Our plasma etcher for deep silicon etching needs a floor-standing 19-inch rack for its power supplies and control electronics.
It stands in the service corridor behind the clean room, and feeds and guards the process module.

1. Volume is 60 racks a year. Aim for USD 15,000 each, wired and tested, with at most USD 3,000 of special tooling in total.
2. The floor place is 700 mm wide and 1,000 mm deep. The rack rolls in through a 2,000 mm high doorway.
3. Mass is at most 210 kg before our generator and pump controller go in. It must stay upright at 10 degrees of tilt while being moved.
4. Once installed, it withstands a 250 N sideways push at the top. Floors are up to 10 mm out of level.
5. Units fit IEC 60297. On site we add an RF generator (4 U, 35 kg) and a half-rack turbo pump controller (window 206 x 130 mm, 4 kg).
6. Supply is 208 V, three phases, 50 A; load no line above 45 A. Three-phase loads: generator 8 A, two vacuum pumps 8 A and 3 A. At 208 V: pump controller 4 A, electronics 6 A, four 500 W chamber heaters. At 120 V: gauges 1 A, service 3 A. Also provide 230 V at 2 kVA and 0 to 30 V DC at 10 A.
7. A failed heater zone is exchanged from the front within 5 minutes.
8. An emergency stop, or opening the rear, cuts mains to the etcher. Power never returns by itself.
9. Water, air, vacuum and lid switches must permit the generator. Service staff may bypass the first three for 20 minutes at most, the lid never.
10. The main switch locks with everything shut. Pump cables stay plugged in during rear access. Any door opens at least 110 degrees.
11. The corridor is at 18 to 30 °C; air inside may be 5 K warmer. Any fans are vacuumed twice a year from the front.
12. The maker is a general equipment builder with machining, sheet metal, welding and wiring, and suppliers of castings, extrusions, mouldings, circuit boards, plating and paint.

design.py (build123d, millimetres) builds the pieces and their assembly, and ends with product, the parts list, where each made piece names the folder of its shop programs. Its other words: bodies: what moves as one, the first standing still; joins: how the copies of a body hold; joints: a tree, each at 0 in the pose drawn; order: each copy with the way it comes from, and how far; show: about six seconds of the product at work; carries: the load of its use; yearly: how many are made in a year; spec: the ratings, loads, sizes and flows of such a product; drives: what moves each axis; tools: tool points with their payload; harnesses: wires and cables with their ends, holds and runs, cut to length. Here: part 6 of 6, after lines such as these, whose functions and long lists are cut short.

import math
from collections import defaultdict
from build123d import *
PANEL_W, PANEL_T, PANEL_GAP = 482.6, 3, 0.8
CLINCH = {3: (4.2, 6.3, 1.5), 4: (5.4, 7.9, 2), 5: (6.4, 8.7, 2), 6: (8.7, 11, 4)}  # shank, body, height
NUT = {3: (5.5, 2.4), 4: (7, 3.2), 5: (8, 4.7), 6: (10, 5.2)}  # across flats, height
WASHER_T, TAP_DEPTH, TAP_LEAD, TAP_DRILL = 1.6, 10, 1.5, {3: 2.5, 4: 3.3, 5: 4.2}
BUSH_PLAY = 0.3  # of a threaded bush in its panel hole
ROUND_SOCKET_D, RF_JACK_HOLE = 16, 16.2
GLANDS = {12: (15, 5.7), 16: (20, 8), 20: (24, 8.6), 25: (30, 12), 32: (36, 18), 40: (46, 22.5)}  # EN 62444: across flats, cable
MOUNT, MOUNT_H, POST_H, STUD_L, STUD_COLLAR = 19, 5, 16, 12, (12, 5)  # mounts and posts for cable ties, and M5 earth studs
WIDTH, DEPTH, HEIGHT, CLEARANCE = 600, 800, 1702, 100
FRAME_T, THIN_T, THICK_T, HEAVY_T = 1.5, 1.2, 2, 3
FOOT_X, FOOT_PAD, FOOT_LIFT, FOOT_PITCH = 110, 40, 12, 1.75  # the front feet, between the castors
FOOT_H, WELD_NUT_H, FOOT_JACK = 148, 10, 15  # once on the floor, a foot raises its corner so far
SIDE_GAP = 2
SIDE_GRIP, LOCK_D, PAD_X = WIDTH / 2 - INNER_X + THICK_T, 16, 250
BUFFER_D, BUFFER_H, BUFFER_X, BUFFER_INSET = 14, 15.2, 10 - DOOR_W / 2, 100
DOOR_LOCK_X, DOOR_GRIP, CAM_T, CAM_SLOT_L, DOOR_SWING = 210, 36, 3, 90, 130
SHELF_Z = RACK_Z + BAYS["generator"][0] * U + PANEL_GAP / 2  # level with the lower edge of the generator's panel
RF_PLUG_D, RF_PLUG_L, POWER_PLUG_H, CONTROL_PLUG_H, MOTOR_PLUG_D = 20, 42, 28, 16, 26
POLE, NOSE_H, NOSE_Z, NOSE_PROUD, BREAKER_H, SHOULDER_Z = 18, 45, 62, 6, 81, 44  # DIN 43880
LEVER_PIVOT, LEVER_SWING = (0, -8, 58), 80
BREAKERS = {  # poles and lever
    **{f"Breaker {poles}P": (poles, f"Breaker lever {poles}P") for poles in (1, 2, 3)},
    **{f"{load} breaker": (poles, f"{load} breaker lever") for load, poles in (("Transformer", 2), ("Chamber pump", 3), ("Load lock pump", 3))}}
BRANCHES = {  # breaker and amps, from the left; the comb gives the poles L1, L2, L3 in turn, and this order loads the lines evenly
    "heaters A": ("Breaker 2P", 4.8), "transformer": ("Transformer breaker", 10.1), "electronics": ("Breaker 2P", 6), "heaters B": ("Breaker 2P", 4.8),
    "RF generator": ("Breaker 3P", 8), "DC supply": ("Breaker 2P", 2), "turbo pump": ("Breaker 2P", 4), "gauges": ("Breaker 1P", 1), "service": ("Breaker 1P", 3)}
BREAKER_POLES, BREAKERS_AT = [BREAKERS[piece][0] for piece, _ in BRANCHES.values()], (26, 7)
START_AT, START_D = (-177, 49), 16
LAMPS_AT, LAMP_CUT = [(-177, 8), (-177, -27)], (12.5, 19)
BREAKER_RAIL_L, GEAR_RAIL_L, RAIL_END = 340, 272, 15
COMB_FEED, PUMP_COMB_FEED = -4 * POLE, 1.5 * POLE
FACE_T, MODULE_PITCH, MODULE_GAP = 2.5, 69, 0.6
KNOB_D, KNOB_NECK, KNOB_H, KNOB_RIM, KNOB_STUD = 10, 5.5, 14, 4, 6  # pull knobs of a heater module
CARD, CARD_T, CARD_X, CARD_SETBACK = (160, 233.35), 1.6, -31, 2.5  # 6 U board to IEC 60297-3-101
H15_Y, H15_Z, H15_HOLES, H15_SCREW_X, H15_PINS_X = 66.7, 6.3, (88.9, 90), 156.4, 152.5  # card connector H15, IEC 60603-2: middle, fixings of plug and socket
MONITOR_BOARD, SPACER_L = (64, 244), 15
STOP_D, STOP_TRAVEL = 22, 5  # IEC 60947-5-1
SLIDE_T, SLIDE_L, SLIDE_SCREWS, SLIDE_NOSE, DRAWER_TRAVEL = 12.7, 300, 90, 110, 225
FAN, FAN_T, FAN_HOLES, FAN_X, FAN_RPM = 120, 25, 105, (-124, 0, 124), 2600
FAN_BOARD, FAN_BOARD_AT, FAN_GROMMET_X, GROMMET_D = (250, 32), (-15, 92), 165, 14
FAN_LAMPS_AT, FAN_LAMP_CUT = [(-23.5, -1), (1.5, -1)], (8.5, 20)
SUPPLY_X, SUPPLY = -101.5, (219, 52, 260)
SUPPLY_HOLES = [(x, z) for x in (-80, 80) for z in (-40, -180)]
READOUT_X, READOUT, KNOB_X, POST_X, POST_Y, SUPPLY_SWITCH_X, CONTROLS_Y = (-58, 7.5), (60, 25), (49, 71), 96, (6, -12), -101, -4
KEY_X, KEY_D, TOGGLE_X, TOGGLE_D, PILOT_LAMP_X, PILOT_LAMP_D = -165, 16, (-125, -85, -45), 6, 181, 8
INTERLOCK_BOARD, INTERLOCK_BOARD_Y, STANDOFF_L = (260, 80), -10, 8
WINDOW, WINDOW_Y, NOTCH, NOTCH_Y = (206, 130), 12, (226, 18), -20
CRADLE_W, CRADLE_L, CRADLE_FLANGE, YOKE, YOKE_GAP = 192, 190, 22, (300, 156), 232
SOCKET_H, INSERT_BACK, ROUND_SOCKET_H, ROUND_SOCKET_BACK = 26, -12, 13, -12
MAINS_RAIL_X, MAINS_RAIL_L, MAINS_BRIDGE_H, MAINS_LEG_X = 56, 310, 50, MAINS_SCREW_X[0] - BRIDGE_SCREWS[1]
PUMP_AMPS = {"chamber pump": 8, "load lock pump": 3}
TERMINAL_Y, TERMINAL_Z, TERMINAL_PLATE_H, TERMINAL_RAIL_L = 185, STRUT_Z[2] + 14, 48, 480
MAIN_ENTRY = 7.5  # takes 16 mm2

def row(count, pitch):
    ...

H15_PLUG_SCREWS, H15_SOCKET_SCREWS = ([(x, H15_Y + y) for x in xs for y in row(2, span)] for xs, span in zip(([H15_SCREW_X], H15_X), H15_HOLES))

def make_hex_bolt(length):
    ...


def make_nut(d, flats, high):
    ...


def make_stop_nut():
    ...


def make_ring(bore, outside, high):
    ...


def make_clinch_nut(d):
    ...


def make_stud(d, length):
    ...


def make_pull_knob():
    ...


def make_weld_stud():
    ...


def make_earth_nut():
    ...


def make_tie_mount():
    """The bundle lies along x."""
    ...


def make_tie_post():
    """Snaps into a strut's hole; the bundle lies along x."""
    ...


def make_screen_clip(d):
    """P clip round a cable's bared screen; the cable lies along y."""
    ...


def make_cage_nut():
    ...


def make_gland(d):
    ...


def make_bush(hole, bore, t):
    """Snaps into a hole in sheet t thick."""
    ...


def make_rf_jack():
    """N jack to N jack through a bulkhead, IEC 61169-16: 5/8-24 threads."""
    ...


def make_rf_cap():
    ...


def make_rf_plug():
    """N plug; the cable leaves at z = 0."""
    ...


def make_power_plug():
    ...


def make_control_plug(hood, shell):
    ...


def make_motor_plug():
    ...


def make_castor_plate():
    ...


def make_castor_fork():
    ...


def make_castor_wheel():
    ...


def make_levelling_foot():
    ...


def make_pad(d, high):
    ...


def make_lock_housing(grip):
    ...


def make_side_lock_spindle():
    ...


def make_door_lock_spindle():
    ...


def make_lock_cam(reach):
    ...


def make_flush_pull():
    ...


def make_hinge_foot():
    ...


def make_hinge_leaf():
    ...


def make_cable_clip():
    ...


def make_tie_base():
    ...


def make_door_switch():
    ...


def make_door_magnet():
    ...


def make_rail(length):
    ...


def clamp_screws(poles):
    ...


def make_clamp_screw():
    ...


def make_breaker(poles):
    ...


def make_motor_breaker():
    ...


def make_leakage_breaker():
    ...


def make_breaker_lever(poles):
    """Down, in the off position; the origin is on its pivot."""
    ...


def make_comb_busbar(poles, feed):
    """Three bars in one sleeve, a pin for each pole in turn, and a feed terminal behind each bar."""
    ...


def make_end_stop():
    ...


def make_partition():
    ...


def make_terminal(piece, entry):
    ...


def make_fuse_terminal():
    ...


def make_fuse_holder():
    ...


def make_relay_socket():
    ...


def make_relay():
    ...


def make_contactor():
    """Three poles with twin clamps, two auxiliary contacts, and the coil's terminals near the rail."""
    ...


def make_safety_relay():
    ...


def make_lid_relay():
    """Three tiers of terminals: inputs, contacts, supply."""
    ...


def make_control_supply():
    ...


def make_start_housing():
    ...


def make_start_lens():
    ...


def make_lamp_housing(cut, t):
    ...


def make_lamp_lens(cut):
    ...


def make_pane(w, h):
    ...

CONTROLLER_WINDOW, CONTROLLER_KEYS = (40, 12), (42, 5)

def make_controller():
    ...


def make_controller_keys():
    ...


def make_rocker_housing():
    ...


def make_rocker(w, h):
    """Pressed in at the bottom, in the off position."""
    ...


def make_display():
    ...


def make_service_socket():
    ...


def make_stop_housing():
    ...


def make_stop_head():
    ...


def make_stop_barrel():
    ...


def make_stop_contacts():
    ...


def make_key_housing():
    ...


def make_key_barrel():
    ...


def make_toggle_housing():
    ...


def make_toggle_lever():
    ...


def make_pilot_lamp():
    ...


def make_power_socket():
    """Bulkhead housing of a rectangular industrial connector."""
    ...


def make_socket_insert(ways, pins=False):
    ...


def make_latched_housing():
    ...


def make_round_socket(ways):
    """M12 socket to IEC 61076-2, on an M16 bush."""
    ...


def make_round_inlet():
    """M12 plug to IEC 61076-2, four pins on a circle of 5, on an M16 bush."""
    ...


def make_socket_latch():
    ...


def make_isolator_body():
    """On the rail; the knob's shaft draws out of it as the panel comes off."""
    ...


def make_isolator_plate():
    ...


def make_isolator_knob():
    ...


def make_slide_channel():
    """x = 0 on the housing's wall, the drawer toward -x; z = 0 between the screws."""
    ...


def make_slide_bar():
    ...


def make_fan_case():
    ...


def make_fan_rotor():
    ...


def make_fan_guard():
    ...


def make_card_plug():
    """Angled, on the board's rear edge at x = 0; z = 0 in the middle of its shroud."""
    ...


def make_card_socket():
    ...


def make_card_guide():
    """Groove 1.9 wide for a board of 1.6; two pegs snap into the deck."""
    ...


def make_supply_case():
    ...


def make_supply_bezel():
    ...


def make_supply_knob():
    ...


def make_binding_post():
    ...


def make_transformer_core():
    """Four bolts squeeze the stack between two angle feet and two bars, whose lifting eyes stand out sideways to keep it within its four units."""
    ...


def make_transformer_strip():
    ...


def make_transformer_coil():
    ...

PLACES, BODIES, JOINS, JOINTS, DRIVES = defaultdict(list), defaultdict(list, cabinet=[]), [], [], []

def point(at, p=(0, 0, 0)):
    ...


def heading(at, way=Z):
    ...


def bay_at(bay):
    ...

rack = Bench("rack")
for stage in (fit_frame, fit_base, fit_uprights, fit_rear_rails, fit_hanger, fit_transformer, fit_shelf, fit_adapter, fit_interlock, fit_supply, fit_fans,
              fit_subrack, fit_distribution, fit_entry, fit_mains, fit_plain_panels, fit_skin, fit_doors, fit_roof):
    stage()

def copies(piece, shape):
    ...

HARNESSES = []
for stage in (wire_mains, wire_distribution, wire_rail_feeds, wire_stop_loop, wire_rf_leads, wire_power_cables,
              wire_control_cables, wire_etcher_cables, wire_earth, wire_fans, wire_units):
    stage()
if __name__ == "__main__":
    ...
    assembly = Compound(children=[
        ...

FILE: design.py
        *copies("Bolt M6x35", make_hex_bolt(35)),  # Bolt M6x35
        *copies("Earth bolt", make_hex_bolt(20)),  # Earth bolt
        *copies("Nut M3", make_nut(3, *NUT[3])),  # Nut M3
        *copies("Nut M6", make_nut(6, *NUT[6])),  # Nut M6
        *copies("Clinch nut M3", make_clinch_nut(3)),  # Clinch nut M3
        *copies("Clinch nut M4", make_clinch_nut(4)),  # Clinch nut M4
        *copies("Clinch nut M5", make_clinch_nut(5)),  # Clinch nut M5
        *copies("Clinch nut M6", make_clinch_nut(6)),  # Clinch nut M6
        *copies("Terminal screw", make_clamp_screw()),  # Terminal screw
        *copies("Washer M4", make_ring(4.3, 9, 0.8)),  # Washer M4
        *copies("Washer M6", make_ring(6.4, 12, WASHER_T)),  # Washer M6
        *copies("Stud M3", make_stud(3, 10)),  # Stud M3
        *copies("Stud M5", make_stud(5, STUD_L)),  # Stud M5
        *copies("Weld stud", make_weld_stud()),  # Weld stud
        *copies("Earth nut", make_earth_nut()),  # Earth nut
        *copies("Foot lock nut", make_nut(12, 18, 6)),  # Foot lock nut
        *copies("Foot stop nut", make_stop_nut()),  # Foot stop nut
        *copies("Tie mount", make_tie_mount()),  # Tie mount
        *copies("Tie post", make_tie_post()),  # Tie post
        *copies("Standoff", make_ring(3, CLINCH[3][0], STANDOFF_L)),  # Standoff
        *copies("Panel pad", make_pad(10, SIDE_GAP)),  # Panel pad
        *copies("Cage nut", make_cage_nut()),  # Cage nut
        *copies("Weld nut", make_nut(12, 19, WELD_NUT_H)),  # Weld nut
        *copies("Earth washer", make_ring(6.4, 18, WASHER_T)),  # Earth washer
        *copies("Spacer", make_nut(3, 5.5, SPACER_L)),  # Spacer
        *copies("Bush nut M16", make_nut(16, 19, 3)),  # Bush nut M16
        *copies("Toggle nut", make_nut(TOGGLE_D, 8, 1.6)),  # Toggle nut
        *copies("Pilot lamp nut", make_nut(PILOT_LAMP_D, 11, 3)),  # Pilot lamp nut
        *copies("Stop ring nut", make_nut(STOP_D, 27, 6)),  # Stop ring nut
        *copies("Gland M40", make_gland(40)),  # Gland M40
        *copies("Gland nut M40", make_nut(40, GLANDS[40][0], 5)),  # Gland nut M40
        *copies("Gland M32", make_gland(32)),  # Gland M32
        *copies("Gland nut M32", make_nut(32, GLANDS[32][0], 5)),  # Gland nut M32
        *copies("Gland M25", make_gland(25)),  # Gland M25
        *copies("Gland nut M25", make_nut(25, GLANDS[25][0], 5)),  # Gland nut M25
        *copies("Gland M16", make_gland(16)),  # Gland M16
        *copies("Gland nut M16", make_nut(16, GLANDS[16][0], 5)),  # Gland nut M16
        *copies("Gland M12", make_gland(12)),  # Gland M12
        *copies("Gland nut M12", make_nut(12, GLANDS[12][0], 5)),  # Gland nut M12
        *copies("EMC gland M20", make_gland(20)),  # EMC gland M20
        *copies("EMC gland nut M20", make_nut(20, GLANDS[20][0], 5)),  # EMC gland nut M20
        *copies("EMC gland M16", make_gland(16)),  # EMC gland M16
        *copies("EMC gland nut M16", make_nut(16, GLANDS[16][0], 5)),  # EMC gland nut M16
        *copies("Pump screen clip", make_screen_clip(6)),  # Pump screen clip
        *copies("Generator screen clip", make_screen_clip(7.3)),  # Generator screen clip
        *copies("Sensor screen clip", make_screen_clip(8.6)),  # Sensor screen clip
        *copies("RF jack", make_rf_jack()),  # RF jack
        *copies("RF jack cap", make_rf_cap()),  # RF jack cap
        *copies("RF plug", make_rf_plug()),  # RF plug
        *copies("RF floor plug", make_rf_plug()),  # RF floor plug
        *copies("Cable grip", make_bush(GROMMET_D, 5, THIN_T)),  # Cable grip
        *copies("Cable bush", make_bush(2 * GROMMET_D, 23, FACE_T)),  # Cable bush
        *copies("Pull knob", make_pull_knob()),  # Pull knob
        *copies("Power plug", make_power_plug()),  # Power plug
        *copies("Control plug", make_control_plug(54, 39)),  # Control plug
        *copies("Pump control plug", make_control_plug(40, 25)),  # Pump control plug
        *copies("Motor plug", make_motor_plug()),  # Motor plug
        *copies("RF jack nut", make_nut(15.88, 19, 3)),  # RF jack nut
        *copies("Castor plate", make_castor_plate()),  # Castor plate
        *copies("Castor fork", make_castor_fork()),  # Castor fork
        *copies("Castor wheel", make_castor_wheel()),  # Castor wheel
        *copies("Levelling foot", make_levelling_foot()),  # Levelling foot
        *copies("Side lock", make_lock_housing(SIDE_GRIP)),  # Side lock
        *copies("Side lock spindle", make_side_lock_spindle()),  # Side lock spindle
        *copies("Side lock cam", make_lock_cam(28)),  # Side lock cam
        *copies("Door lock", make_lock_housing(DOOR_GRIP)),  # Door lock
        *copies("Door lock spindle", make_door_lock_spindle()),  # Door lock spindle
        *copies("Door lock cam", make_lock_cam(57)),  # Door lock cam
        *copies("Door buffer", make_pad(BUFFER_D, BUFFER_H)),  # Door buffer
        *copies("Flush pull", make_flush_pull()),  # Flush pull
        *copies("Hinge foot", make_hinge_foot()),  # Hinge foot
        *copies("Hinge leaf", make_hinge_leaf()),  # Hinge leaf
        *copies("Cable clip", make_cable_clip()),  # Cable clip
        *copies("Tie base", make_tie_base()),  # Tie base
        *copies("Door switch", make_door_switch()),  # Door switch
        *copies("Door magnet", make_door_magnet()),  # Door magnet
        *copies("Breaker rail", make_rail(BREAKER_RAIL_L)),  # Breaker rail
        *copies("Gear rail", make_rail(GEAR_RAIL_L)),  # Gear rail
        *copies("Mains rail", make_rail(MAINS_RAIL_L)),  # Mains rail
        *copies("Terminal rail", make_rail(TERMINAL_RAIL_L)),  # Terminal rail
        *copies("Breaker 1P", make_breaker(1)),  # Breaker 1P
        *copies("Breaker lever 1P", make_breaker_lever(1)),  # Breaker lever 1P
        *copies("Breaker 2P", make_breaker(2)),  # Breaker 2P
        *copies("Breaker lever 2P", make_breaker_lever(2)),  # Breaker lever 2P
        *copies("Breaker 3P", make_breaker(3)),  # Breaker 3P
        *copies("Breaker lever 3P", make_breaker_lever(3)),  # Breaker lever 3P
        *copies("Transformer breaker", make_breaker(2)),  # Transformer breaker
        *copies("Transformer breaker lever", make_breaker_lever(2)),  # Transformer breaker lever
        *copies("Chamber pump breaker", make_motor_breaker()),  # Chamber pump breaker
        *copies("Chamber pump breaker lever", make_breaker_lever(3)),  # Chamber pump breaker lever
        *copies("Load lock pump breaker", make_motor_breaker()),  # Load lock pump breaker
        *copies("Load lock pump breaker lever", make_breaker_lever(3)),  # Load lock pump breaker lever
        *copies("Leakage breaker", make_leakage_breaker()),  # Leakage breaker
        *copies("Leakage breaker lever", make_breaker_lever(1)),  # Leakage breaker lever
        *copies("Comb busbar", make_comb_busbar(sum(BREAKER_POLES), COMB_FEED)),  # Comb busbar
        *copies("Pump busbar", make_comb_busbar(6, PUMP_COMB_FEED)),  # Pump busbar
        *copies("End stop", make_end_stop()),  # End stop
        *copies("Partition", make_partition()),  # Partition
        *copies("Terminal", make_terminal("Terminal", 3.5)),  # Terminal
        *copies("Signal terminal", make_terminal("Signal terminal", 3.5)),  # Signal terminal
        *copies("Screen terminal", make_terminal("Screen terminal", 3.5)),  # Screen terminal
        *copies("Earth terminal", make_terminal("Earth terminal", 6.5)),  # Earth terminal
        *copies("Main earth terminal", make_terminal("Main earth terminal", MAIN_ENTRY)),  # Main earth terminal
        *copies("Neutral terminal", make_terminal("Neutral terminal", MAIN_ENTRY)),  # Neutral terminal
        *copies("Potential block", make_terminal("Potential block", 3)),  # Potential block
        *copies("Fuse terminal", make_fuse_terminal()),  # Fuse terminal
        *copies("Control fuse terminal", make_fuse_terminal()),  # Control fuse terminal
        *copies("Secondary fuse terminal", make_fuse_terminal()),  # Secondary fuse terminal
        *copies("Fuse holder", make_fuse_holder()),  # Fuse holder
        *copies("Relay socket", make_relay_socket()),  # Relay socket
        *copies("Relay", make_relay()),  # Relay
        *copies("Contactor", make_contactor()),  # Contactor
        *copies("Safety relay", make_safety_relay()),  # Safety relay
        *copies("Lid relay", make_lid_relay()),  # Lid relay
        *copies("Control supply", make_control_supply()),  # Control supply
        *copies("Start button housing", make_start_housing()),  # Start button housing
        *copies("Start button", make_start_lens()),  # Start button
        *copies("Supply lamp", make_lamp_housing(LAMP_CUT, PANEL_T)),  # Supply lamp
        *copies("Supply lamp lens", make_lamp_lens(LAMP_CUT)),  # Supply lamp lens
        *copies("Fan lamp", make_lamp_housing(FAN_LAMP_CUT, FACE_T)),  # Fan lamp
        *copies("Fan lamp lens", make_lamp_lens(FAN_LAMP_CUT)),  # Fan lamp lens
        *copies("Temperature controller", make_controller()),  # Temperature controller
        *copies("Controller window", make_pane(*CONTROLLER_WINDOW)),  # Controller window
        *copies("Controller keys", make_controller_keys()),  # Controller keys
        *copies("Heater switch", make_rocker_housing()),  # Heater switch
        *copies("Heater rocker", make_rocker(15, 28)),  # Heater rocker
        *copies("Pressure display", make_display()),  # Pressure display
        *copies("Service socket", make_service_socket()),  # Service socket
        *copies("Stop legend disc", make_ring(STOP_D + BUSH_PLAY, 66, 1)),  # Stop legend disc
        *copies("Stop housing", make_stop_housing()),  # Stop housing
        *copies("Stop head", make_stop_head()),  # Stop head
        *copies("Stop barrel", make_stop_barrel()),  # Stop barrel
        *copies("Stop contacts", make_stop_contacts()),  # Stop contacts
        *copies("Key switch", make_key_housing()),  # Key switch
        *copies("Key barrel", make_key_barrel()),  # Key barrel
        *copies("Toggle switch", make_toggle_housing()),  # Toggle switch
        *copies("Toggle lever", make_toggle_lever()),  # Toggle lever
        *copies("Pilot lamp", make_pilot_lamp()),  # Pilot lamp

        *copies("Pump socket", make_power_socket()),  # Pump socket
        *copies("Pump socket insert", make_socket_insert(6)),  # Pump socket insert
        *copies("Pump socket latch", make_socket_latch()),  # Pump socket latch
        *copies("Feed inlet", make_latched_housing()),  # Feed inlet
        *copies("Feed inlet insert", make_socket_insert(4, pins=True)),  # Feed inlet insert
        *copies("Pump outlet", make_latched_housing()),  # Pump outlet
        *copies("Pump outlet insert", make_socket_insert(4)),  # Pump outlet insert
        *copies("Branch outlet", make_latched_housing()),  # Branch outlet
        *copies("Branch outlet insert", make_socket_insert(10)),  # Branch outlet insert
        *copies("Stop loop socket", make_round_socket(4)),  # Stop loop socket
        *copies("Stop loop inlet", make_round_inlet()),  # Stop loop inlet
        *copies("Control power socket", make_round_socket(4)),  # Control power socket
        *copies("Coil socket", make_round_socket(8)),  # Coil socket
        *copies("Etcher socket", make_round_socket(12)),  # Etcher socket
        *copies("Isolator", make_isolator_body()),  # Isolator
        *copies("Isolator plate", make_isolator_plate()),  # Isolator plate
        *copies("Isolator knob", make_isolator_knob()),  # Isolator knob
        *copies("Slide channel", make_slide_channel()),  # Slide channel
        *copies("Slide bar", make_slide_bar()),  # Slide bar
        *copies("Fan case", make_fan_case()),  # Fan case
        *copies("Fan rotor", make_fan_rotor()),  # Fan rotor
        *copies("Fan guard", make_fan_guard()),  # Fan guard
        *copies("Card guide", make_card_guide()),  # Card guide
        *copies("Card plug", make_card_plug()),  # Card plug
        *copies("Card socket", make_card_socket()),  # Card socket
        *copies("Supply case", make_supply_case()),  # Supply case
        *copies("Supply bezel", make_supply_bezel()),  # Supply bezel
        *copies("Supply readout", make_pane(*READOUT)),  # Supply readout
        *copies("Supply rocker", make_rocker(14, 20)),  # Supply rocker
        *copies("Supply knob", make_supply_knob()),  # Supply knob
        *copies("Binding post", make_binding_post()),  # Binding post
        *copies("Transformer core", make_transformer_core()),  # Transformer core
        *copies("Transformer coil", make_transformer_coil()),  # Transformer coil
        *copies("Transformer strip", make_transformer_strip()),  # Transformer strip
    ])

STEEL, GALVANISED, ALUMINIUM = "steel DC01", "galvanised steel DX51D", "aluminium 5052-H32"
FRAME_GREY, LIGHT_GREY, PANEL_GREY = "#9ea9b9 paint", "#cfd5dc paint", "#c3d3de paint"
ZINC, YELLOW_ZINC = "zinc steel", "yellow zinc steel"
BLACK, GREY, WHITE = "black plastic", "#9a9ea3 plastic", "#dfe5e8 plastic"


def made(material, finish, *pieces):
    return {piece: {"folder": piece.lower().replace(" ", "_"), "material": material, "finish": finish} for piece in pieces}


def bought(name, *parts):
    """The parts of one bought unit: piece, material, finish, grams and, if it has any, threads."""
    return {part[0]: {"bought": name, **dict(zip(("material", "finish", "grams", "threads"), part[1:]))} for part in parts}


def bulkhead(piece, kind):
    return bought(f"heavy-duty bulkhead {kind}", (piece, "aluminium", "#8b949b paint", 80), (f"{piece} insert", "PC", "#c9c8a8 plastic", 55))


def round_socket(piece, kind):
    return bought(f"M12 panel {kind}", (piece, "brass", "chrome", 19, [thread(ROUND_SOCKET_D, 1, 0, ROUND_SOCKET_BACK, True)]))


def thread(d, pitch, z0, z1, male=False, at=(0, 0)):
    return {"male": male, "d": d, "pitch": pitch, "from": [*at, z0], "to": [*at, z1]}


def clamp_threads(poles):
    return [thread(5, 0.8, SHOULDER_Z - 4, SHOULDER_Z - 12.5, at=p) for p in clamp_screws(poles)]


def slide_threads(x0, x1):
    return [{"male": False, "d": 4, "pitch": 0.7, "from": [x0, 0, z], "to": [x1, 0, z]} for z in (-SLIDE_SCREWS, SLIDE_SCREWS)]


SUPPLY_THREADS = [{"male": False, "d": 4, "pitch": 0.7, "from": [x, SUPPLY[1] / 2, z - PANEL_T], "to": [x, SUPPLY[1] / 2 - 8, z - PANEL_T]} for x, z in SUPPLY_HOLES]
CRADLE_AT = point(bay_at("adapter"), (0, WINDOW_Y - WINDOW[1] / 2, -CRADLE_L / 2))


def fans(turns):
    return {f"fan {number}": 360 * turns for number in (1, 2, 3)}


product = {
    "name": "Power and electronics rack of a plasma etcher",
    "yearly": 60,
    "pieces": {
        **made(STEEL, FRAME_GREY, "Front post", "Hinge post", "Latch post", "Frame head", "Waist rail", "Castor bearer", "Foot bearer"),
        **made(STEEL, LIGHT_GREY, "Vented rail", "Roof", "Floor", "Lower side panel", "Upper side panel", "Panel hook", "Rear door", "Lower door", "Shelf", "Cradle"),
        **made(STEEL, ZINC, "Entry plate", "Depth strut", "Runner", "Shelf bracket", "Tie bar", "Hank hanger", "Hanger stem", "Hanger beam", "Card bracket",
               "Supply hanger", "Anchor bracket"),
        **made(STEEL, YELLOW_ZINC, "Terminal plate", "Distribution box", "Distribution cover", "Breaker bridge", "Card deck", "Fan tray", "Interlock box",
               "Interlock lid", "Interlock floor", "Transformer tray", "Mains box", "Mains bridge", "Bridge stay", "Mains cover", "Cross bar", "Lacing bar", "Subrack back"),
        **made(ALUMINIUM, PANEL_GREY, "Distribution panel", "Left cheek", "Right cheek", "Heater face", "Monitor face", "Stop face", "Fan housing",
               "Fan face", "Blank panel", "Vent panel", "Cover panel", "Rear cover panel", "Adapter panel", "Transformer panel", "Mains panel", "Door switch plate"),
        **made(GALVANISED, ZINC, "Upright"),
        **made(ALUMINIUM, "#9fb4c6 paint", "Supply panel"),
        **made(ALUMINIUM, "#c4d5e6 paint", "Interlock panel"),
        **made("PVC", "#12265e plastic", "Trim strip"),
        **made("aluminium 6061-T6", "#1b2027 paint", "Handle"),
        **made("aluminium 6061-T6", "#eef2f4 paint", "Pull tab"),
        **made("aluminium 6061-T6", "aluminium", "Backplane bar"),
        **made("stainless steel 304", "stainless steel", "Bow handle"),
        **made("copper ETP", "copper", "Earth bar"),
        **made("brass C360", "brass", "Earth pillar"),
        **made("FR4", "green plastic", "Backplane", "Heater board", "Monitor board", "Interlock board", "Fan board"),
        "Screw M2.5x5": {"bought": "ISO7045 M2.5x5"},
        "Screw M3x6": {"bought": "ISO7045 M3x6"},
        "Screw M3x8": {"bought": "ISO7045 M3x8"},
        "Screw M3x10": {"bought": "ISO7045 M3x10"},
        "Screw M4x6": {"bought": "ISO7045 M4x6"},
        "Screw M4x8": {"bought": "ISO7045 M4x8"},
        "Screw M4x12": {"bought": "ISO7045 M4x12"},
        "Screw M4x30": {"bought": "ISO7045 M4x30"},
        "Screw M5x10": {"bought": "ISO7045 M5x10"},
        "Screw M6x12": {"bought": "ISO7045 M6x12"},
        "Rack screw": {"bought": "ISO7045 M6x16"},
        "Rack washer": {"bought": "NYLON M6", "finish": BLACK},
        "Tapping screw": {"bought": "TAPPING 2.9x6.5"},
        "Handle screw": {"bought": "ISO4762 M4x10"},
        "Slide screw": {"bought": "ISO4762 M4x6"},
        "Bolt M6x12": {"bought": "ISO4017 M6x12"},
        "Bolt M6x35": {"bought": "ISO4017 M6x35"},
        "Earth bolt": {"bought": "ISO4017 M6x20", "finish": "brass"},
        "Nut M3": {"bought": "ISO4032 M3"},
        "Nut M6": {"bought": "ISO4032 M6"},
        "Clinch nut M3": {"bought": "CLINCH M3"},
        "Clinch nut M4": {"bought": "CLINCH M4"},
        "Clinch nut M5": {"bought": "CLINCH M5"},
        "Clinch nut M6": {"bought": "CLINCH M6"},
        "Terminal screw": {"bought": "ISO4026 M5x12", "finish": ZINC},
        "Washer M4": {"bought": "ISO7089 M4"},
        "Washer M6": {"bought": "ISO7089 M6"},
        "Stud M3": {"bought": "STUD M3x10", "finish": PANEL_GREY},
        "Stud M5": {"bought": "STUD M5x12"},
        "Foot lock nut": {"bought": "ISO4035 M12"},
        "Foot stop nut": {"bought": "ISO7040 M12"},
        "Standoff": {"bought": "STANDOFF M3x8"},
        "Panel pad": {"bought": "FOOT 10x2"},
        **bought("cage nut M6 for 9.5 square holes, a spring clip", ("Cage nut", "steel", ZINC, 4, [thread(6, 1, 0, 6)])),
        **bought("weld nut M12 DIN 929", ("Weld nut", "steel", FRAME_GREY, 16, [thread(12, FOOT_PITCH, 0, WELD_NUT_H)])),
        **bought("earthing weld stud M5 x 10 with collar", ("Weld stud", "steel", "steel", 6, [thread(5, 0.8, STUD_COLLAR[1], STUD_COLLAR[1] + 10, True)])),
        **bought("serrated flange nut M5 DIN 6923", ("Earth nut", "steel", ZINC, 2, [thread(5, 0.8, 0, 5)])),
        **bought("self-adhesive cable tie mount 19 x 19", ("Tie mount", "PA6", WHITE, 1)),
        **bought("push-in stand-off for a cable tie, 16 high", ("Tie post", "PA6", BLACK, 1.5)),
        **bought("washer 6.4 x 18 ISO 7093", ("Earth washer", "steel", ZINC, 3)),
        **bought("hexagon spacer M3 x 15", ("Spacer", "brass", "brass", 2.5, [thread(3, 0.5, 0, SPACER_L)])),
        **bought("panel nut M16 x 1", ("Bush nut M16", "brass", ZINC, 3, [thread(16, 1, 0, 3)])),
        **bought("panel nut M6 x 0.75", ("Toggle nut", "brass", ZINC, 0.4, [thread(TOGGLE_D, 0.75, 0, 1.6)])),
        **bought("panel nut M8 x 0.75", ("Pilot lamp nut", "brass", ZINC, 1.2, [thread(PILOT_LAMP_D, 0.75, 0, 3)])),
        **bought("ring nut M22 x 1.5", ("Stop ring nut", "PA6", BLACK, 2, [thread(STOP_D, 1.5, 0, 6)])),
        **bought("cable gland M40 x 1.5", ("Gland M40", "PA6", BLACK, 55, [thread(40, 1.5, 0, -9, True)])),
        **bought("gland lock nut M40 x 1.5", ("Gland nut M40", "PA6", BLACK, 4, [thread(40, 1.5, 0, 5)])),
        **bought("cable gland M32 x 1.5", ("Gland M32", "PA6", BLACK, 30, [thread(32, 1.5, 0, -9, True)])),
        **bought("gland lock nut M32 x 1.5", ("Gland nut M32", "PA6", BLACK, 3, [thread(32, 1.5, 0, 5)])),
        **bought("cable gland M25 x 1.5", ("Gland M25", "PA6", BLACK, 18, [thread(25, 1.5, 0, -9, True)])),
        **bought("gland lock nut M25 x 1.5", ("Gland nut M25", "PA6", BLACK, 2, [thread(25, 1.5, 0, 5)])),
        **bought("cable gland M16 x 1.5", ("Gland M16", "PA6", BLACK, 7, [thread(16, 1.5, 0, -9, True)])),
        **bought("gland lock nut M16 x 1.5", ("Gland nut M16", "PA6", BLACK, 1, [thread(16, 1.5, 0, 5)])),
        **bought("cable gland M12 x 1.5", ("Gland M12", "PA6", BLACK, 4, [thread(12, 1.5, 0, -9, True)])),
        **bought("gland lock nut M12 x 1.5", ("Gland nut M12", "PA6", BLACK, 0.6, [thread(12, 1.5, 0, 5)])),
        **bought("EMC cable gland M20 x 1.5, nickel plated, with a contact cone for the screen", ("EMC gland M20", "brass", "chrome", 42, [thread(20, 1.5, 0, -9, True)])),
        **bought("toothed EMC lock nut M20 x 1.5", ("EMC gland nut M20", "brass", "chrome", 7, [thread(20, 1.5, 0, 5)])),
        **bought("EMC cable gland M16 x 1.5, nickel plated, with a contact cone for the screen", ("EMC gland M16", "brass", "chrome", 27, [thread(16, 1.5, 0, -9, True)])),
        **bought("toothed EMC lock nut M16 x 1.5", ("EMC gland nut M16", "brass", "chrome", 5, [thread(16, 1.5, 0, 5)])),
        **bought("tinned earthing P clip 6", ("Pump screen clip", "copper", ZINC, 3)),
        **bought("tinned earthing P clip 7.3", ("Generator screen clip", "copper", ZINC, 3)),
        **bought("tinned earthing P clip 8.6", ("Sensor screen clip", "copper", ZINC, 4)),
        **bought("N jack to N jack bulkhead adapter, 50 ohm",
                 ("RF jack", "brass", "chrome", 55, [thread(15.88, 1.058, 3, 16, True), thread(15.88, 1.058, 0, -22, True)])),
        **bought("dust cap for an N jack", ("RF jack cap", "brass", "chrome", 14, [thread(15.88, 1.058, 0, 9)])),
        **bought("N plug for RG-213 coax", ("RF plug", "brass", "chrome", 45)),
        **bought("N plug for RG-213 coax, screwed on", ("RF floor plug", "brass", "chrome", 45, [thread(15.88, 1.058, RF_PLUG_L - 9, RF_PLUG_L)])),
        **bought("snap-in strain relief bush 14", ("Cable grip", "PA6", BLACK, 1)),
        **bought("snap-in cable bush 28", ("Cable bush", "PA6", BLACK, 2)),
        **bought("pull knob 10 with stud M3 x 6", ("Pull knob", "brass", "chrome", 5, [thread(3, 0.5, 0, -KNOB_STUD, True)])),
        **bought("power cable socket, 3 pole and earth, 16 A", ("Power plug", "PVC", BLACK, 60)),
        **bought("D-sub plug, 25 ways, with hood", ("Control plug", "ABS", GREY, 30)),
        **bought("D-sub plug, 15 ways, with hood", ("Pump control plug", "ABS", GREY, 23)),
        **bought("round cable plug M23, 6 ways, 10 A", ("Motor plug", "zinc", "chrome", 95)),
        **bought("panel nut 5/8-24", ("RF jack nut", "brass", "chrome", 3, [thread(15.88, 1.058, 0, 3)])),
        **bought("swivel castor 75 mm, plate fixing, 120 kg",
                 ("Castor plate", "steel", ZINC, 190),
                 ("Castor fork", "steel", ZINC, 190),
                 ("Castor wheel", "PA6", GREY, 120)),
        **bought("levelling foot M12 x 130, pad 40", ("Levelling foot", "steel", ZINC, 210, [thread(12, FOOT_PITCH, 18, FOOT_H, True)])),
        **bought("quarter-turn cam lock, slotted, grip 20.5",
                 ("Side lock", "zinc", "chrome", 22, [thread(LOCK_D, 1, 0, 0.2 - SIDE_GRIP, True)]),
                 ("Side lock spindle", "zinc", "chrome", 15, [thread(4, 0.7, 0.2 - SIDE_GRIP - CAM_T, 8 - SIDE_GRIP)])),
        **bought("cam for a quarter-turn lock, reach 28", ("Side lock cam", "steel", ZINC, 12)),
        **bought("quarter-turn cam lock with wing knob, grip 36",
                 ("Door lock", "zinc", "chrome", 38, [thread(LOCK_D, 1, 0, 0.2 - DOOR_GRIP, True)]),
                 ("Door lock spindle", "zinc", "black paint", 75, [thread(4, 0.7, 0.2 - DOOR_GRIP - CAM_T, 8 - DOOR_GRIP)])),
        **bought("cam for a quarter-turn lock, reach 57", ("Door lock cam", "steel", ZINC, 23)),
        **bought("self-adhesive rubber door buffer 14", ("Door buffer", "rubber", "black rubber", 3)),
        **bought("snap-in flush pull 54 x 84", ("Flush pull", "ABS", BLACK, 18)),
        **bought("screw-on cabinet hinge, with a stop at 130 degrees", ("Hinge foot", "zinc", "black paint", 85), ("Hinge leaf", "zinc", "black paint", 52)),
        **bought("self-adhesive cable clip 12", ("Cable clip", "PA6", BLACK, 2)),
        **bought("self-adhesive cable tie base 38 x 54", ("Tie base", "PA6", "#7d8b99 plastic", 4)),
        **bought("coded magnetic door interlock switch 24 V, 2 contacts", ("Door switch", "PBT", "red plastic", 20)),
        **bought("coded magnet for the door switch", ("Door magnet", "PBT", "red plastic", 15)),
        **bought("DIN rail 35 x 7.5 EN 60715, 340 long", ("Breaker rail", "steel", ZINC, 126)),
        **bought("DIN rail 35 x 7.5 EN 60715, 272 long", ("Gear rail", "steel", ZINC, 101)),
        **bought("DIN rail 35 x 7.5 EN 60715, 310 long", ("Mains rail", "steel", ZINC, 115)),
        **bought("DIN rail 35 x 7.5 EN 60715, 480 long", ("Terminal rail", "steel", ZINC, 178)),
        **bought("miniature circuit breaker, 1 pole, C6, 400 V 6 A",
                 ("Breaker 1P", "PA6", WHITE, 115, clamp_threads(1)),
                 ("Breaker lever 1P", "PA6", "#16262c plastic", 3)),
        **bought("miniature circuit breaker, 2 pole, D10, 400 V 10 A",
                 ("Breaker 2P", "PA6", WHITE, 230, clamp_threads(2)),
                 ("Breaker lever 2P", "PA6", "#16262c plastic", 6)),
        **bought("miniature circuit breaker, 3 pole, C13, 400 V 13 A",
                 ("Breaker 3P", "PA6", WHITE, 345, clamp_threads(3)),
                 ("Breaker lever 3P", "PA6", "#16262c plastic", 9)),
        **bought("miniature circuit breaker, 2 pole, D13, 400 V 13 A",
                 ("Transformer breaker", "PA6", WHITE, 230, clamp_threads(2)),
                 ("Transformer breaker lever", "PA6", "#16262c plastic", 6)),
        **bought("modular motor-protective circuit breaker, 3 pole, 400 V 10 A, overload trip 6.3 to 10, set to 8",
                 ("Chamber pump breaker", "PA6", WHITE, 365, clamp_threads(3)),
                 ("Chamber pump breaker lever", "PA6", "#16262c plastic", 9)),
        **bought("modular motor-protective circuit breaker, 3 pole, 400 V 4 A, overload trip 2.5 to 4, set to 3",
                 ("Load lock pump breaker", "PA6", WHITE, 365, clamp_threads(3)),
                 ("Load lock pump breaker lever", "PA6", "#16262c plastic", 9)),
        **bought("residual current breaker with overcurrent trip, 4 pole, C50, 400 V 50 A, 30 mA, breaks 6 kA",
                 ("Leakage breaker", "PA6", WHITE, 480),
                 ("Leakage breaker lever", "PA6", WHITE, 3)),
        **bought("insulated three-phase comb busbar, 17 pins at 18, 63 A", ("Comb busbar", "copper", GREY, 190)),
        **bought("insulated three-phase comb busbar, 6 pins at 18, 63 A", ("Pump busbar", "copper", GREY, 90)),
        **bought("end stop for 35 mm rail", ("End stop", "PA6", GREY, 9)),
        **bought("partition plate for 35 mm rail, 2 wide", ("Partition", "PA6", "#e8742a plastic", 5)),
        **bought("feed-through terminal block 2.5 mm2, 24 A", ("Terminal", "PA6", GREY, 11)),
        **bought("earth terminal block, to 10 mm2", ("Earth terminal", "PA6", "#7dbb3c plastic", 24)),
        **bought("earth terminal block, to 16 mm2", ("Main earth terminal", "PA6", "#7dbb3c plastic", 30)),
        **bought("feed-through terminal block, to 16 mm2, 57 A", ("Neutral terminal", "PA6", "#2a6fc0 plastic", 18)),
        **bought("feed-through terminal block 1.5 mm2, 17 A, beige", ("Signal terminal", "PA6", "#d6cba4 plastic", 9)),
        **bought("screen earthing terminal block 1.5 mm2, its foot in contact with the rail", ("Screen terminal", "PA6", "#d6cba4 plastic", 12)),
        **bought("potential distribution terminal block, 8 ways, 17 A", ("Potential block", "PA6", GREY, 24)),
        **bought("fuse terminal block with fuse 5 x 20, 250 V 4 A", ("Fuse terminal", "PA6", BLACK, 22)),
        **bought("fuse terminal block with fuse 5 x 20, 24 V 2 A", ("Control fuse terminal", "PA6", BLACK, 22)),
        **bought("fuse terminal block with fuse 6.3 x 32, 250 V 10 A", ("Secondary fuse terminal", "PA6", BLACK, 24)),
        **bought("rail fuse holder with fuse 10 x 38 gG, 500 V 4 A, breaks 100 kA", ("Fuse holder", "PA6", WHITE, 62)),
        **bought("interface relay on socket, coil 24 V 0.5 W, 2 forcibly guided changeover contacts 8 A",
                 ("Relay socket", "PA6", "#2a6fc0 plastic", 40),
                 ("Relay", "PC", WHITE, 20)),
        **bought("contactor, 3 pole 55 A AC-3 with a closing and a mirror contact, coil 24 V 5 W", ("Contactor", "PA6", WHITE, 620)),
        **bought("emergency stop safety relay 24 V 2.5 W, two channels, monitored manual reset", ("Safety relay", "PC", "#f0a818 plastic", 360)),
        **bought("guard safety relay 24 V 2 W, 22.5 wide, two channels with cross-fault detection, feedback loop", ("Lid relay", "PA6", "#2b2f33 plastic", 200)),
        **bought("rail power supply 208 V to 24 V 4 A", ("Control supply", "PC", GREY, 330)),
        **bought("illuminated push button 16 mm, square, amber, 24 V",
                 ("Start button housing", "PA6", BLACK, 10, [thread(START_D, 1, 0, -14, True)]),
                 ("Start button", "PC", "#f59a1c plastic", 2)),
        **bought("snap-in indicator lamp, green, 24 V 0.5 W", ("Supply lamp", "PA6", BLACK, 6), ("Supply lamp lens", "PC", "#0d4a48 plastic", 0.5)),
        **bought("snap-in indicator lamp, white, 24 V 0.5 W", ("Fan lamp", "PA6", BLACK, 5), ("Fan lamp lens", "PC", WHITE, 0.4)),
        **bought("temperature controller 1/32 DIN, 24 V 3 W, Pt1000 input, logic output",
                 ("Temperature controller", "PC", "#1c2a36 plastic", 105),
                 ("Controller window", "PC", "#8fa3b5 plastic", 0.6),
                 ("Controller keys", "PC", WHITE, 0.4)),
        **bought("snap-in rocker switch with thermal trip, 2 pole, 250 V 5 A",
                 ("Heater switch", "PA6", BLACK, 40),
                 ("Heater rocker", "PA6", "#2c3038 plastic", 3)),
        **bought("snap-in LCD panel meter, 3.5 digits, 5 V", ("Pressure display", "PC", "#27453f plastic", 8)),
        **bought("snap-in jack socket 3.5 mm", ("Service socket", "PA6", BLACK, 2)),
        **bought("emergency stop legend disc 66", ("Stop legend disc", "PVC", "#e8c020 plastic", 4)),
        **bought("emergency stop button 22 mm, head 40, latching, key release",
                 ("Stop housing", "PA6", BLACK, 18, [thread(STOP_D, 1.5, 0, -16, True)]),
                 ("Stop head", "PA6", "#c4162c plastic", 18),
                 ("Stop barrel", "brass", "chrome", 12)),
        **bought("contact block for the stop button, 2 NC, 24 V 6 A", ("Stop contacts", "PA6", GREY, 35)),
        **bought("key switch 16 mm, 2 positions, 24 V 1 A",
                 ("Key switch", "zinc", "chrome", 28, [thread(KEY_D, 1, 0, -14, True)]),
                 ("Key barrel", "brass", "stainless steel", 12)),
        **bought("miniature toggle switch, changeover, 24 V 3 A",
                 ("Toggle switch", "PA6", BLACK, 4, [thread(TOGGLE_D, 0.75, -PANEL_T, 5, True)]),
                 ("Toggle lever", "brass", "chrome", 0.4)),
        **bought("panel pilot lamp 8 mm with LED, 24 V", ("Pilot lamp", "PA6", "#141c34 plastic", 2, [thread(PILOT_LAMP_D, 0.75, 0, -16, True)])),
        **bought("heavy-duty bulkhead socket, 6 pole and earth, 400 V 16 A",
                 ("Pump socket", "aluminium", "#8b949b paint", 75),
                 ("Pump socket insert", "PC", "#c9c8a8 plastic", 50),
                 ("Pump socket latch", "PA6", BLACK, 5)),
        **bulkhead("Feed inlet", "plug, 4 pole and earth, 400 V 70 A"),
        **bulkhead("Pump outlet", "socket, 4 pole and earth, 400 V 40 A"),
        **bulkhead("Branch outlet", "socket, 10 pole and earth, 400 V 16 A"),
        **round_socket("Stop loop socket", "socket, A-coded, 4 pole, 24 V 4 A"),
        **round_socket("Stop loop inlet", "plug, A-coded, 4 pole, 24 V 4 A"),
        **round_socket("Control power socket", "socket, T-coded, 4 pole, 24 V 12 A"),
        **round_socket("Coil socket", "socket, A-coded, 8 pole, 24 V 2 A"),
        **round_socket("Etcher socket", "socket, A-coded, 12 pole, 24 V 2 A"),
        **bought("rail-mounted isolator switch with lockable door-coupling knob, 4 pole, 400 V 63 A",
                 ("Isolator", "PA6", GREY, 290),
                 ("Isolator plate", "PA6", WHITE, 25),
                 ("Isolator knob", "PA6", BLACK, 35)),
        **bought("ball-bearing drawer slide 27 x 300, travel 225, with hold-in detent",
                 ("Slide channel", "steel", ZINC, 150, slide_threads(0, -4)),
                 ("Slide bar", "steel", ZINC, 120, slide_threads(-SLIDE_T, -4.1))),
        **bought("axial fan motor 120 x 25, 24 V 4 W, 2600 rpm, with alarm output", ("Fan case", "PBT", BLACK, 120), ("Fan rotor", "PBT", BLACK, 60)),
        **bought("wire finger guard 120", ("Fan guard", "steel", "chrome", 32)),
        **bought("snap-in card guide 120 for 1.6 boards", ("Card guide", "PC", BLACK, 8)),
        **bought("angled board plug H15, IEC 60603-2, 500 V 15 A",
                 ("Card plug", "PBT", GREY, 24, [thread(2.5, 0.45, CARD_T - H15_Z, CARD_T - H15_Z + 4, at=(x - CARD[0], y - H15_Y)) for x, y in H15_PLUG_SCREWS])),
        **bought("board socket H15, IEC 60603-2, 500 V 15 A", ("Card socket", "PBT", GREY, 24, [thread(2.5, 0.45, 0, 2.9, at=(0, y)) for y in row(2, H15_HOLES[1])])),
        **bought("bench DC power supply, half rack, 208 V in, 0 to 30 V, 10 A, 300 W",
                 ("Supply case", "aluminium", "#c9d6e2 paint", 2900, SUPPLY_THREADS),
                 ("Supply bezel", "ABS", "#27496b plastic", 11),
                 ("Supply readout", "PC", "#1e0f12 plastic", 2),
                 ("Supply rocker", "PA6", BLACK, 2),
                 ("Supply knob", "ABS", "#1c2a36 plastic", 3),
                 ("Binding post", "PA6", "#33363c plastic", 5)),
        **bought("isolating transformer 2 kVA, 208 V to 230 V, with thermal cut-out",
                 ("Transformer core", "steel", "#3a3d40 paint", 21000),
                 ("Transformer coil", "copper", "#d8cf7a plastic", 6500),
                 ("Transformer strip", "PA6", GREY, 90)),
    },
    "bodies": dict(BODIES),
    "joins": JOINS,
    "joints": JOINTS,
    "drives": DRIVES,
    "tools": [{"on": "Shelf-1", "at": [0, 0, SHELF_Z], "payload_kg": 40}, {"on": "Cradle-1", "at": CRADLE_AT, "payload_kg": 5}],
    "carries": [{"on": ["Shelf-1"], "newtons": 400}, {"on": ["Cradle-1"], "newtons": 50}],
    "harnesses": HARNESSES,
    "order": rack.steps,
    "show": [
        {"move": {"rear door lock": 90, "lower door lock": 90}, "seconds": 0.3},
        {"move": {"rear door": 120, "lower door": 120, "fan drawer": DRAWER_TRAVEL}, "seconds": 1.3},
        {"move": {"rear door": 0, "lower door": 0, "key switch": 90} | {f"{branch} breaker": LEVER_SWING for branch in BRANCHES}, "seconds": 1.2},
        {"move": {"rear door lock": 0, "lower door lock": 0, "key switch": 0, "isolator": 90} | {f"{name} breaker": LEVER_SWING for name in ("leakage", *PUMP_AMPS)},
         "seconds": 0.5},
        {"move": {"start button": 3, "supply switch": 24} | {f"heater switch {n}": 24 for n in (1, 2, 3, 4)}, "seconds": 0.4},
        {"move": {"start button": 0, "voltage knob": 360, "current knob": 180} | fans(4), "seconds": 1.2, "steady": True},
        {"move": {"fan drawer": 0} | fans(7), "seconds": 1},
        {"move": {"emergency stop": STOP_TRAVEL}, "seconds": 0.4},
    ],
    "spec": {
        "size": [WIDTH, None, CLEARANCE + HEIGHT],
        "grams": 165000,  # an estimate, with the generator and pump controller bays empty
        "range_c": [18, 30],
        "rpm": FAN_RPM,
        "volts": 208,
        "watts": 14000,  # passed on to the etcher: under 40 A a line, from a supply of 50 A
        "mates": [["Distribution panel-1", "rack 19"], ["Adapter panel-1", "rack 19"],
                  *[[f"RF jack-{k}", "N jack", point(at, (0, 0, 16)), heading(at)] for k, at in enumerate(PLACES["RF jack"], 1)]],
    },
}
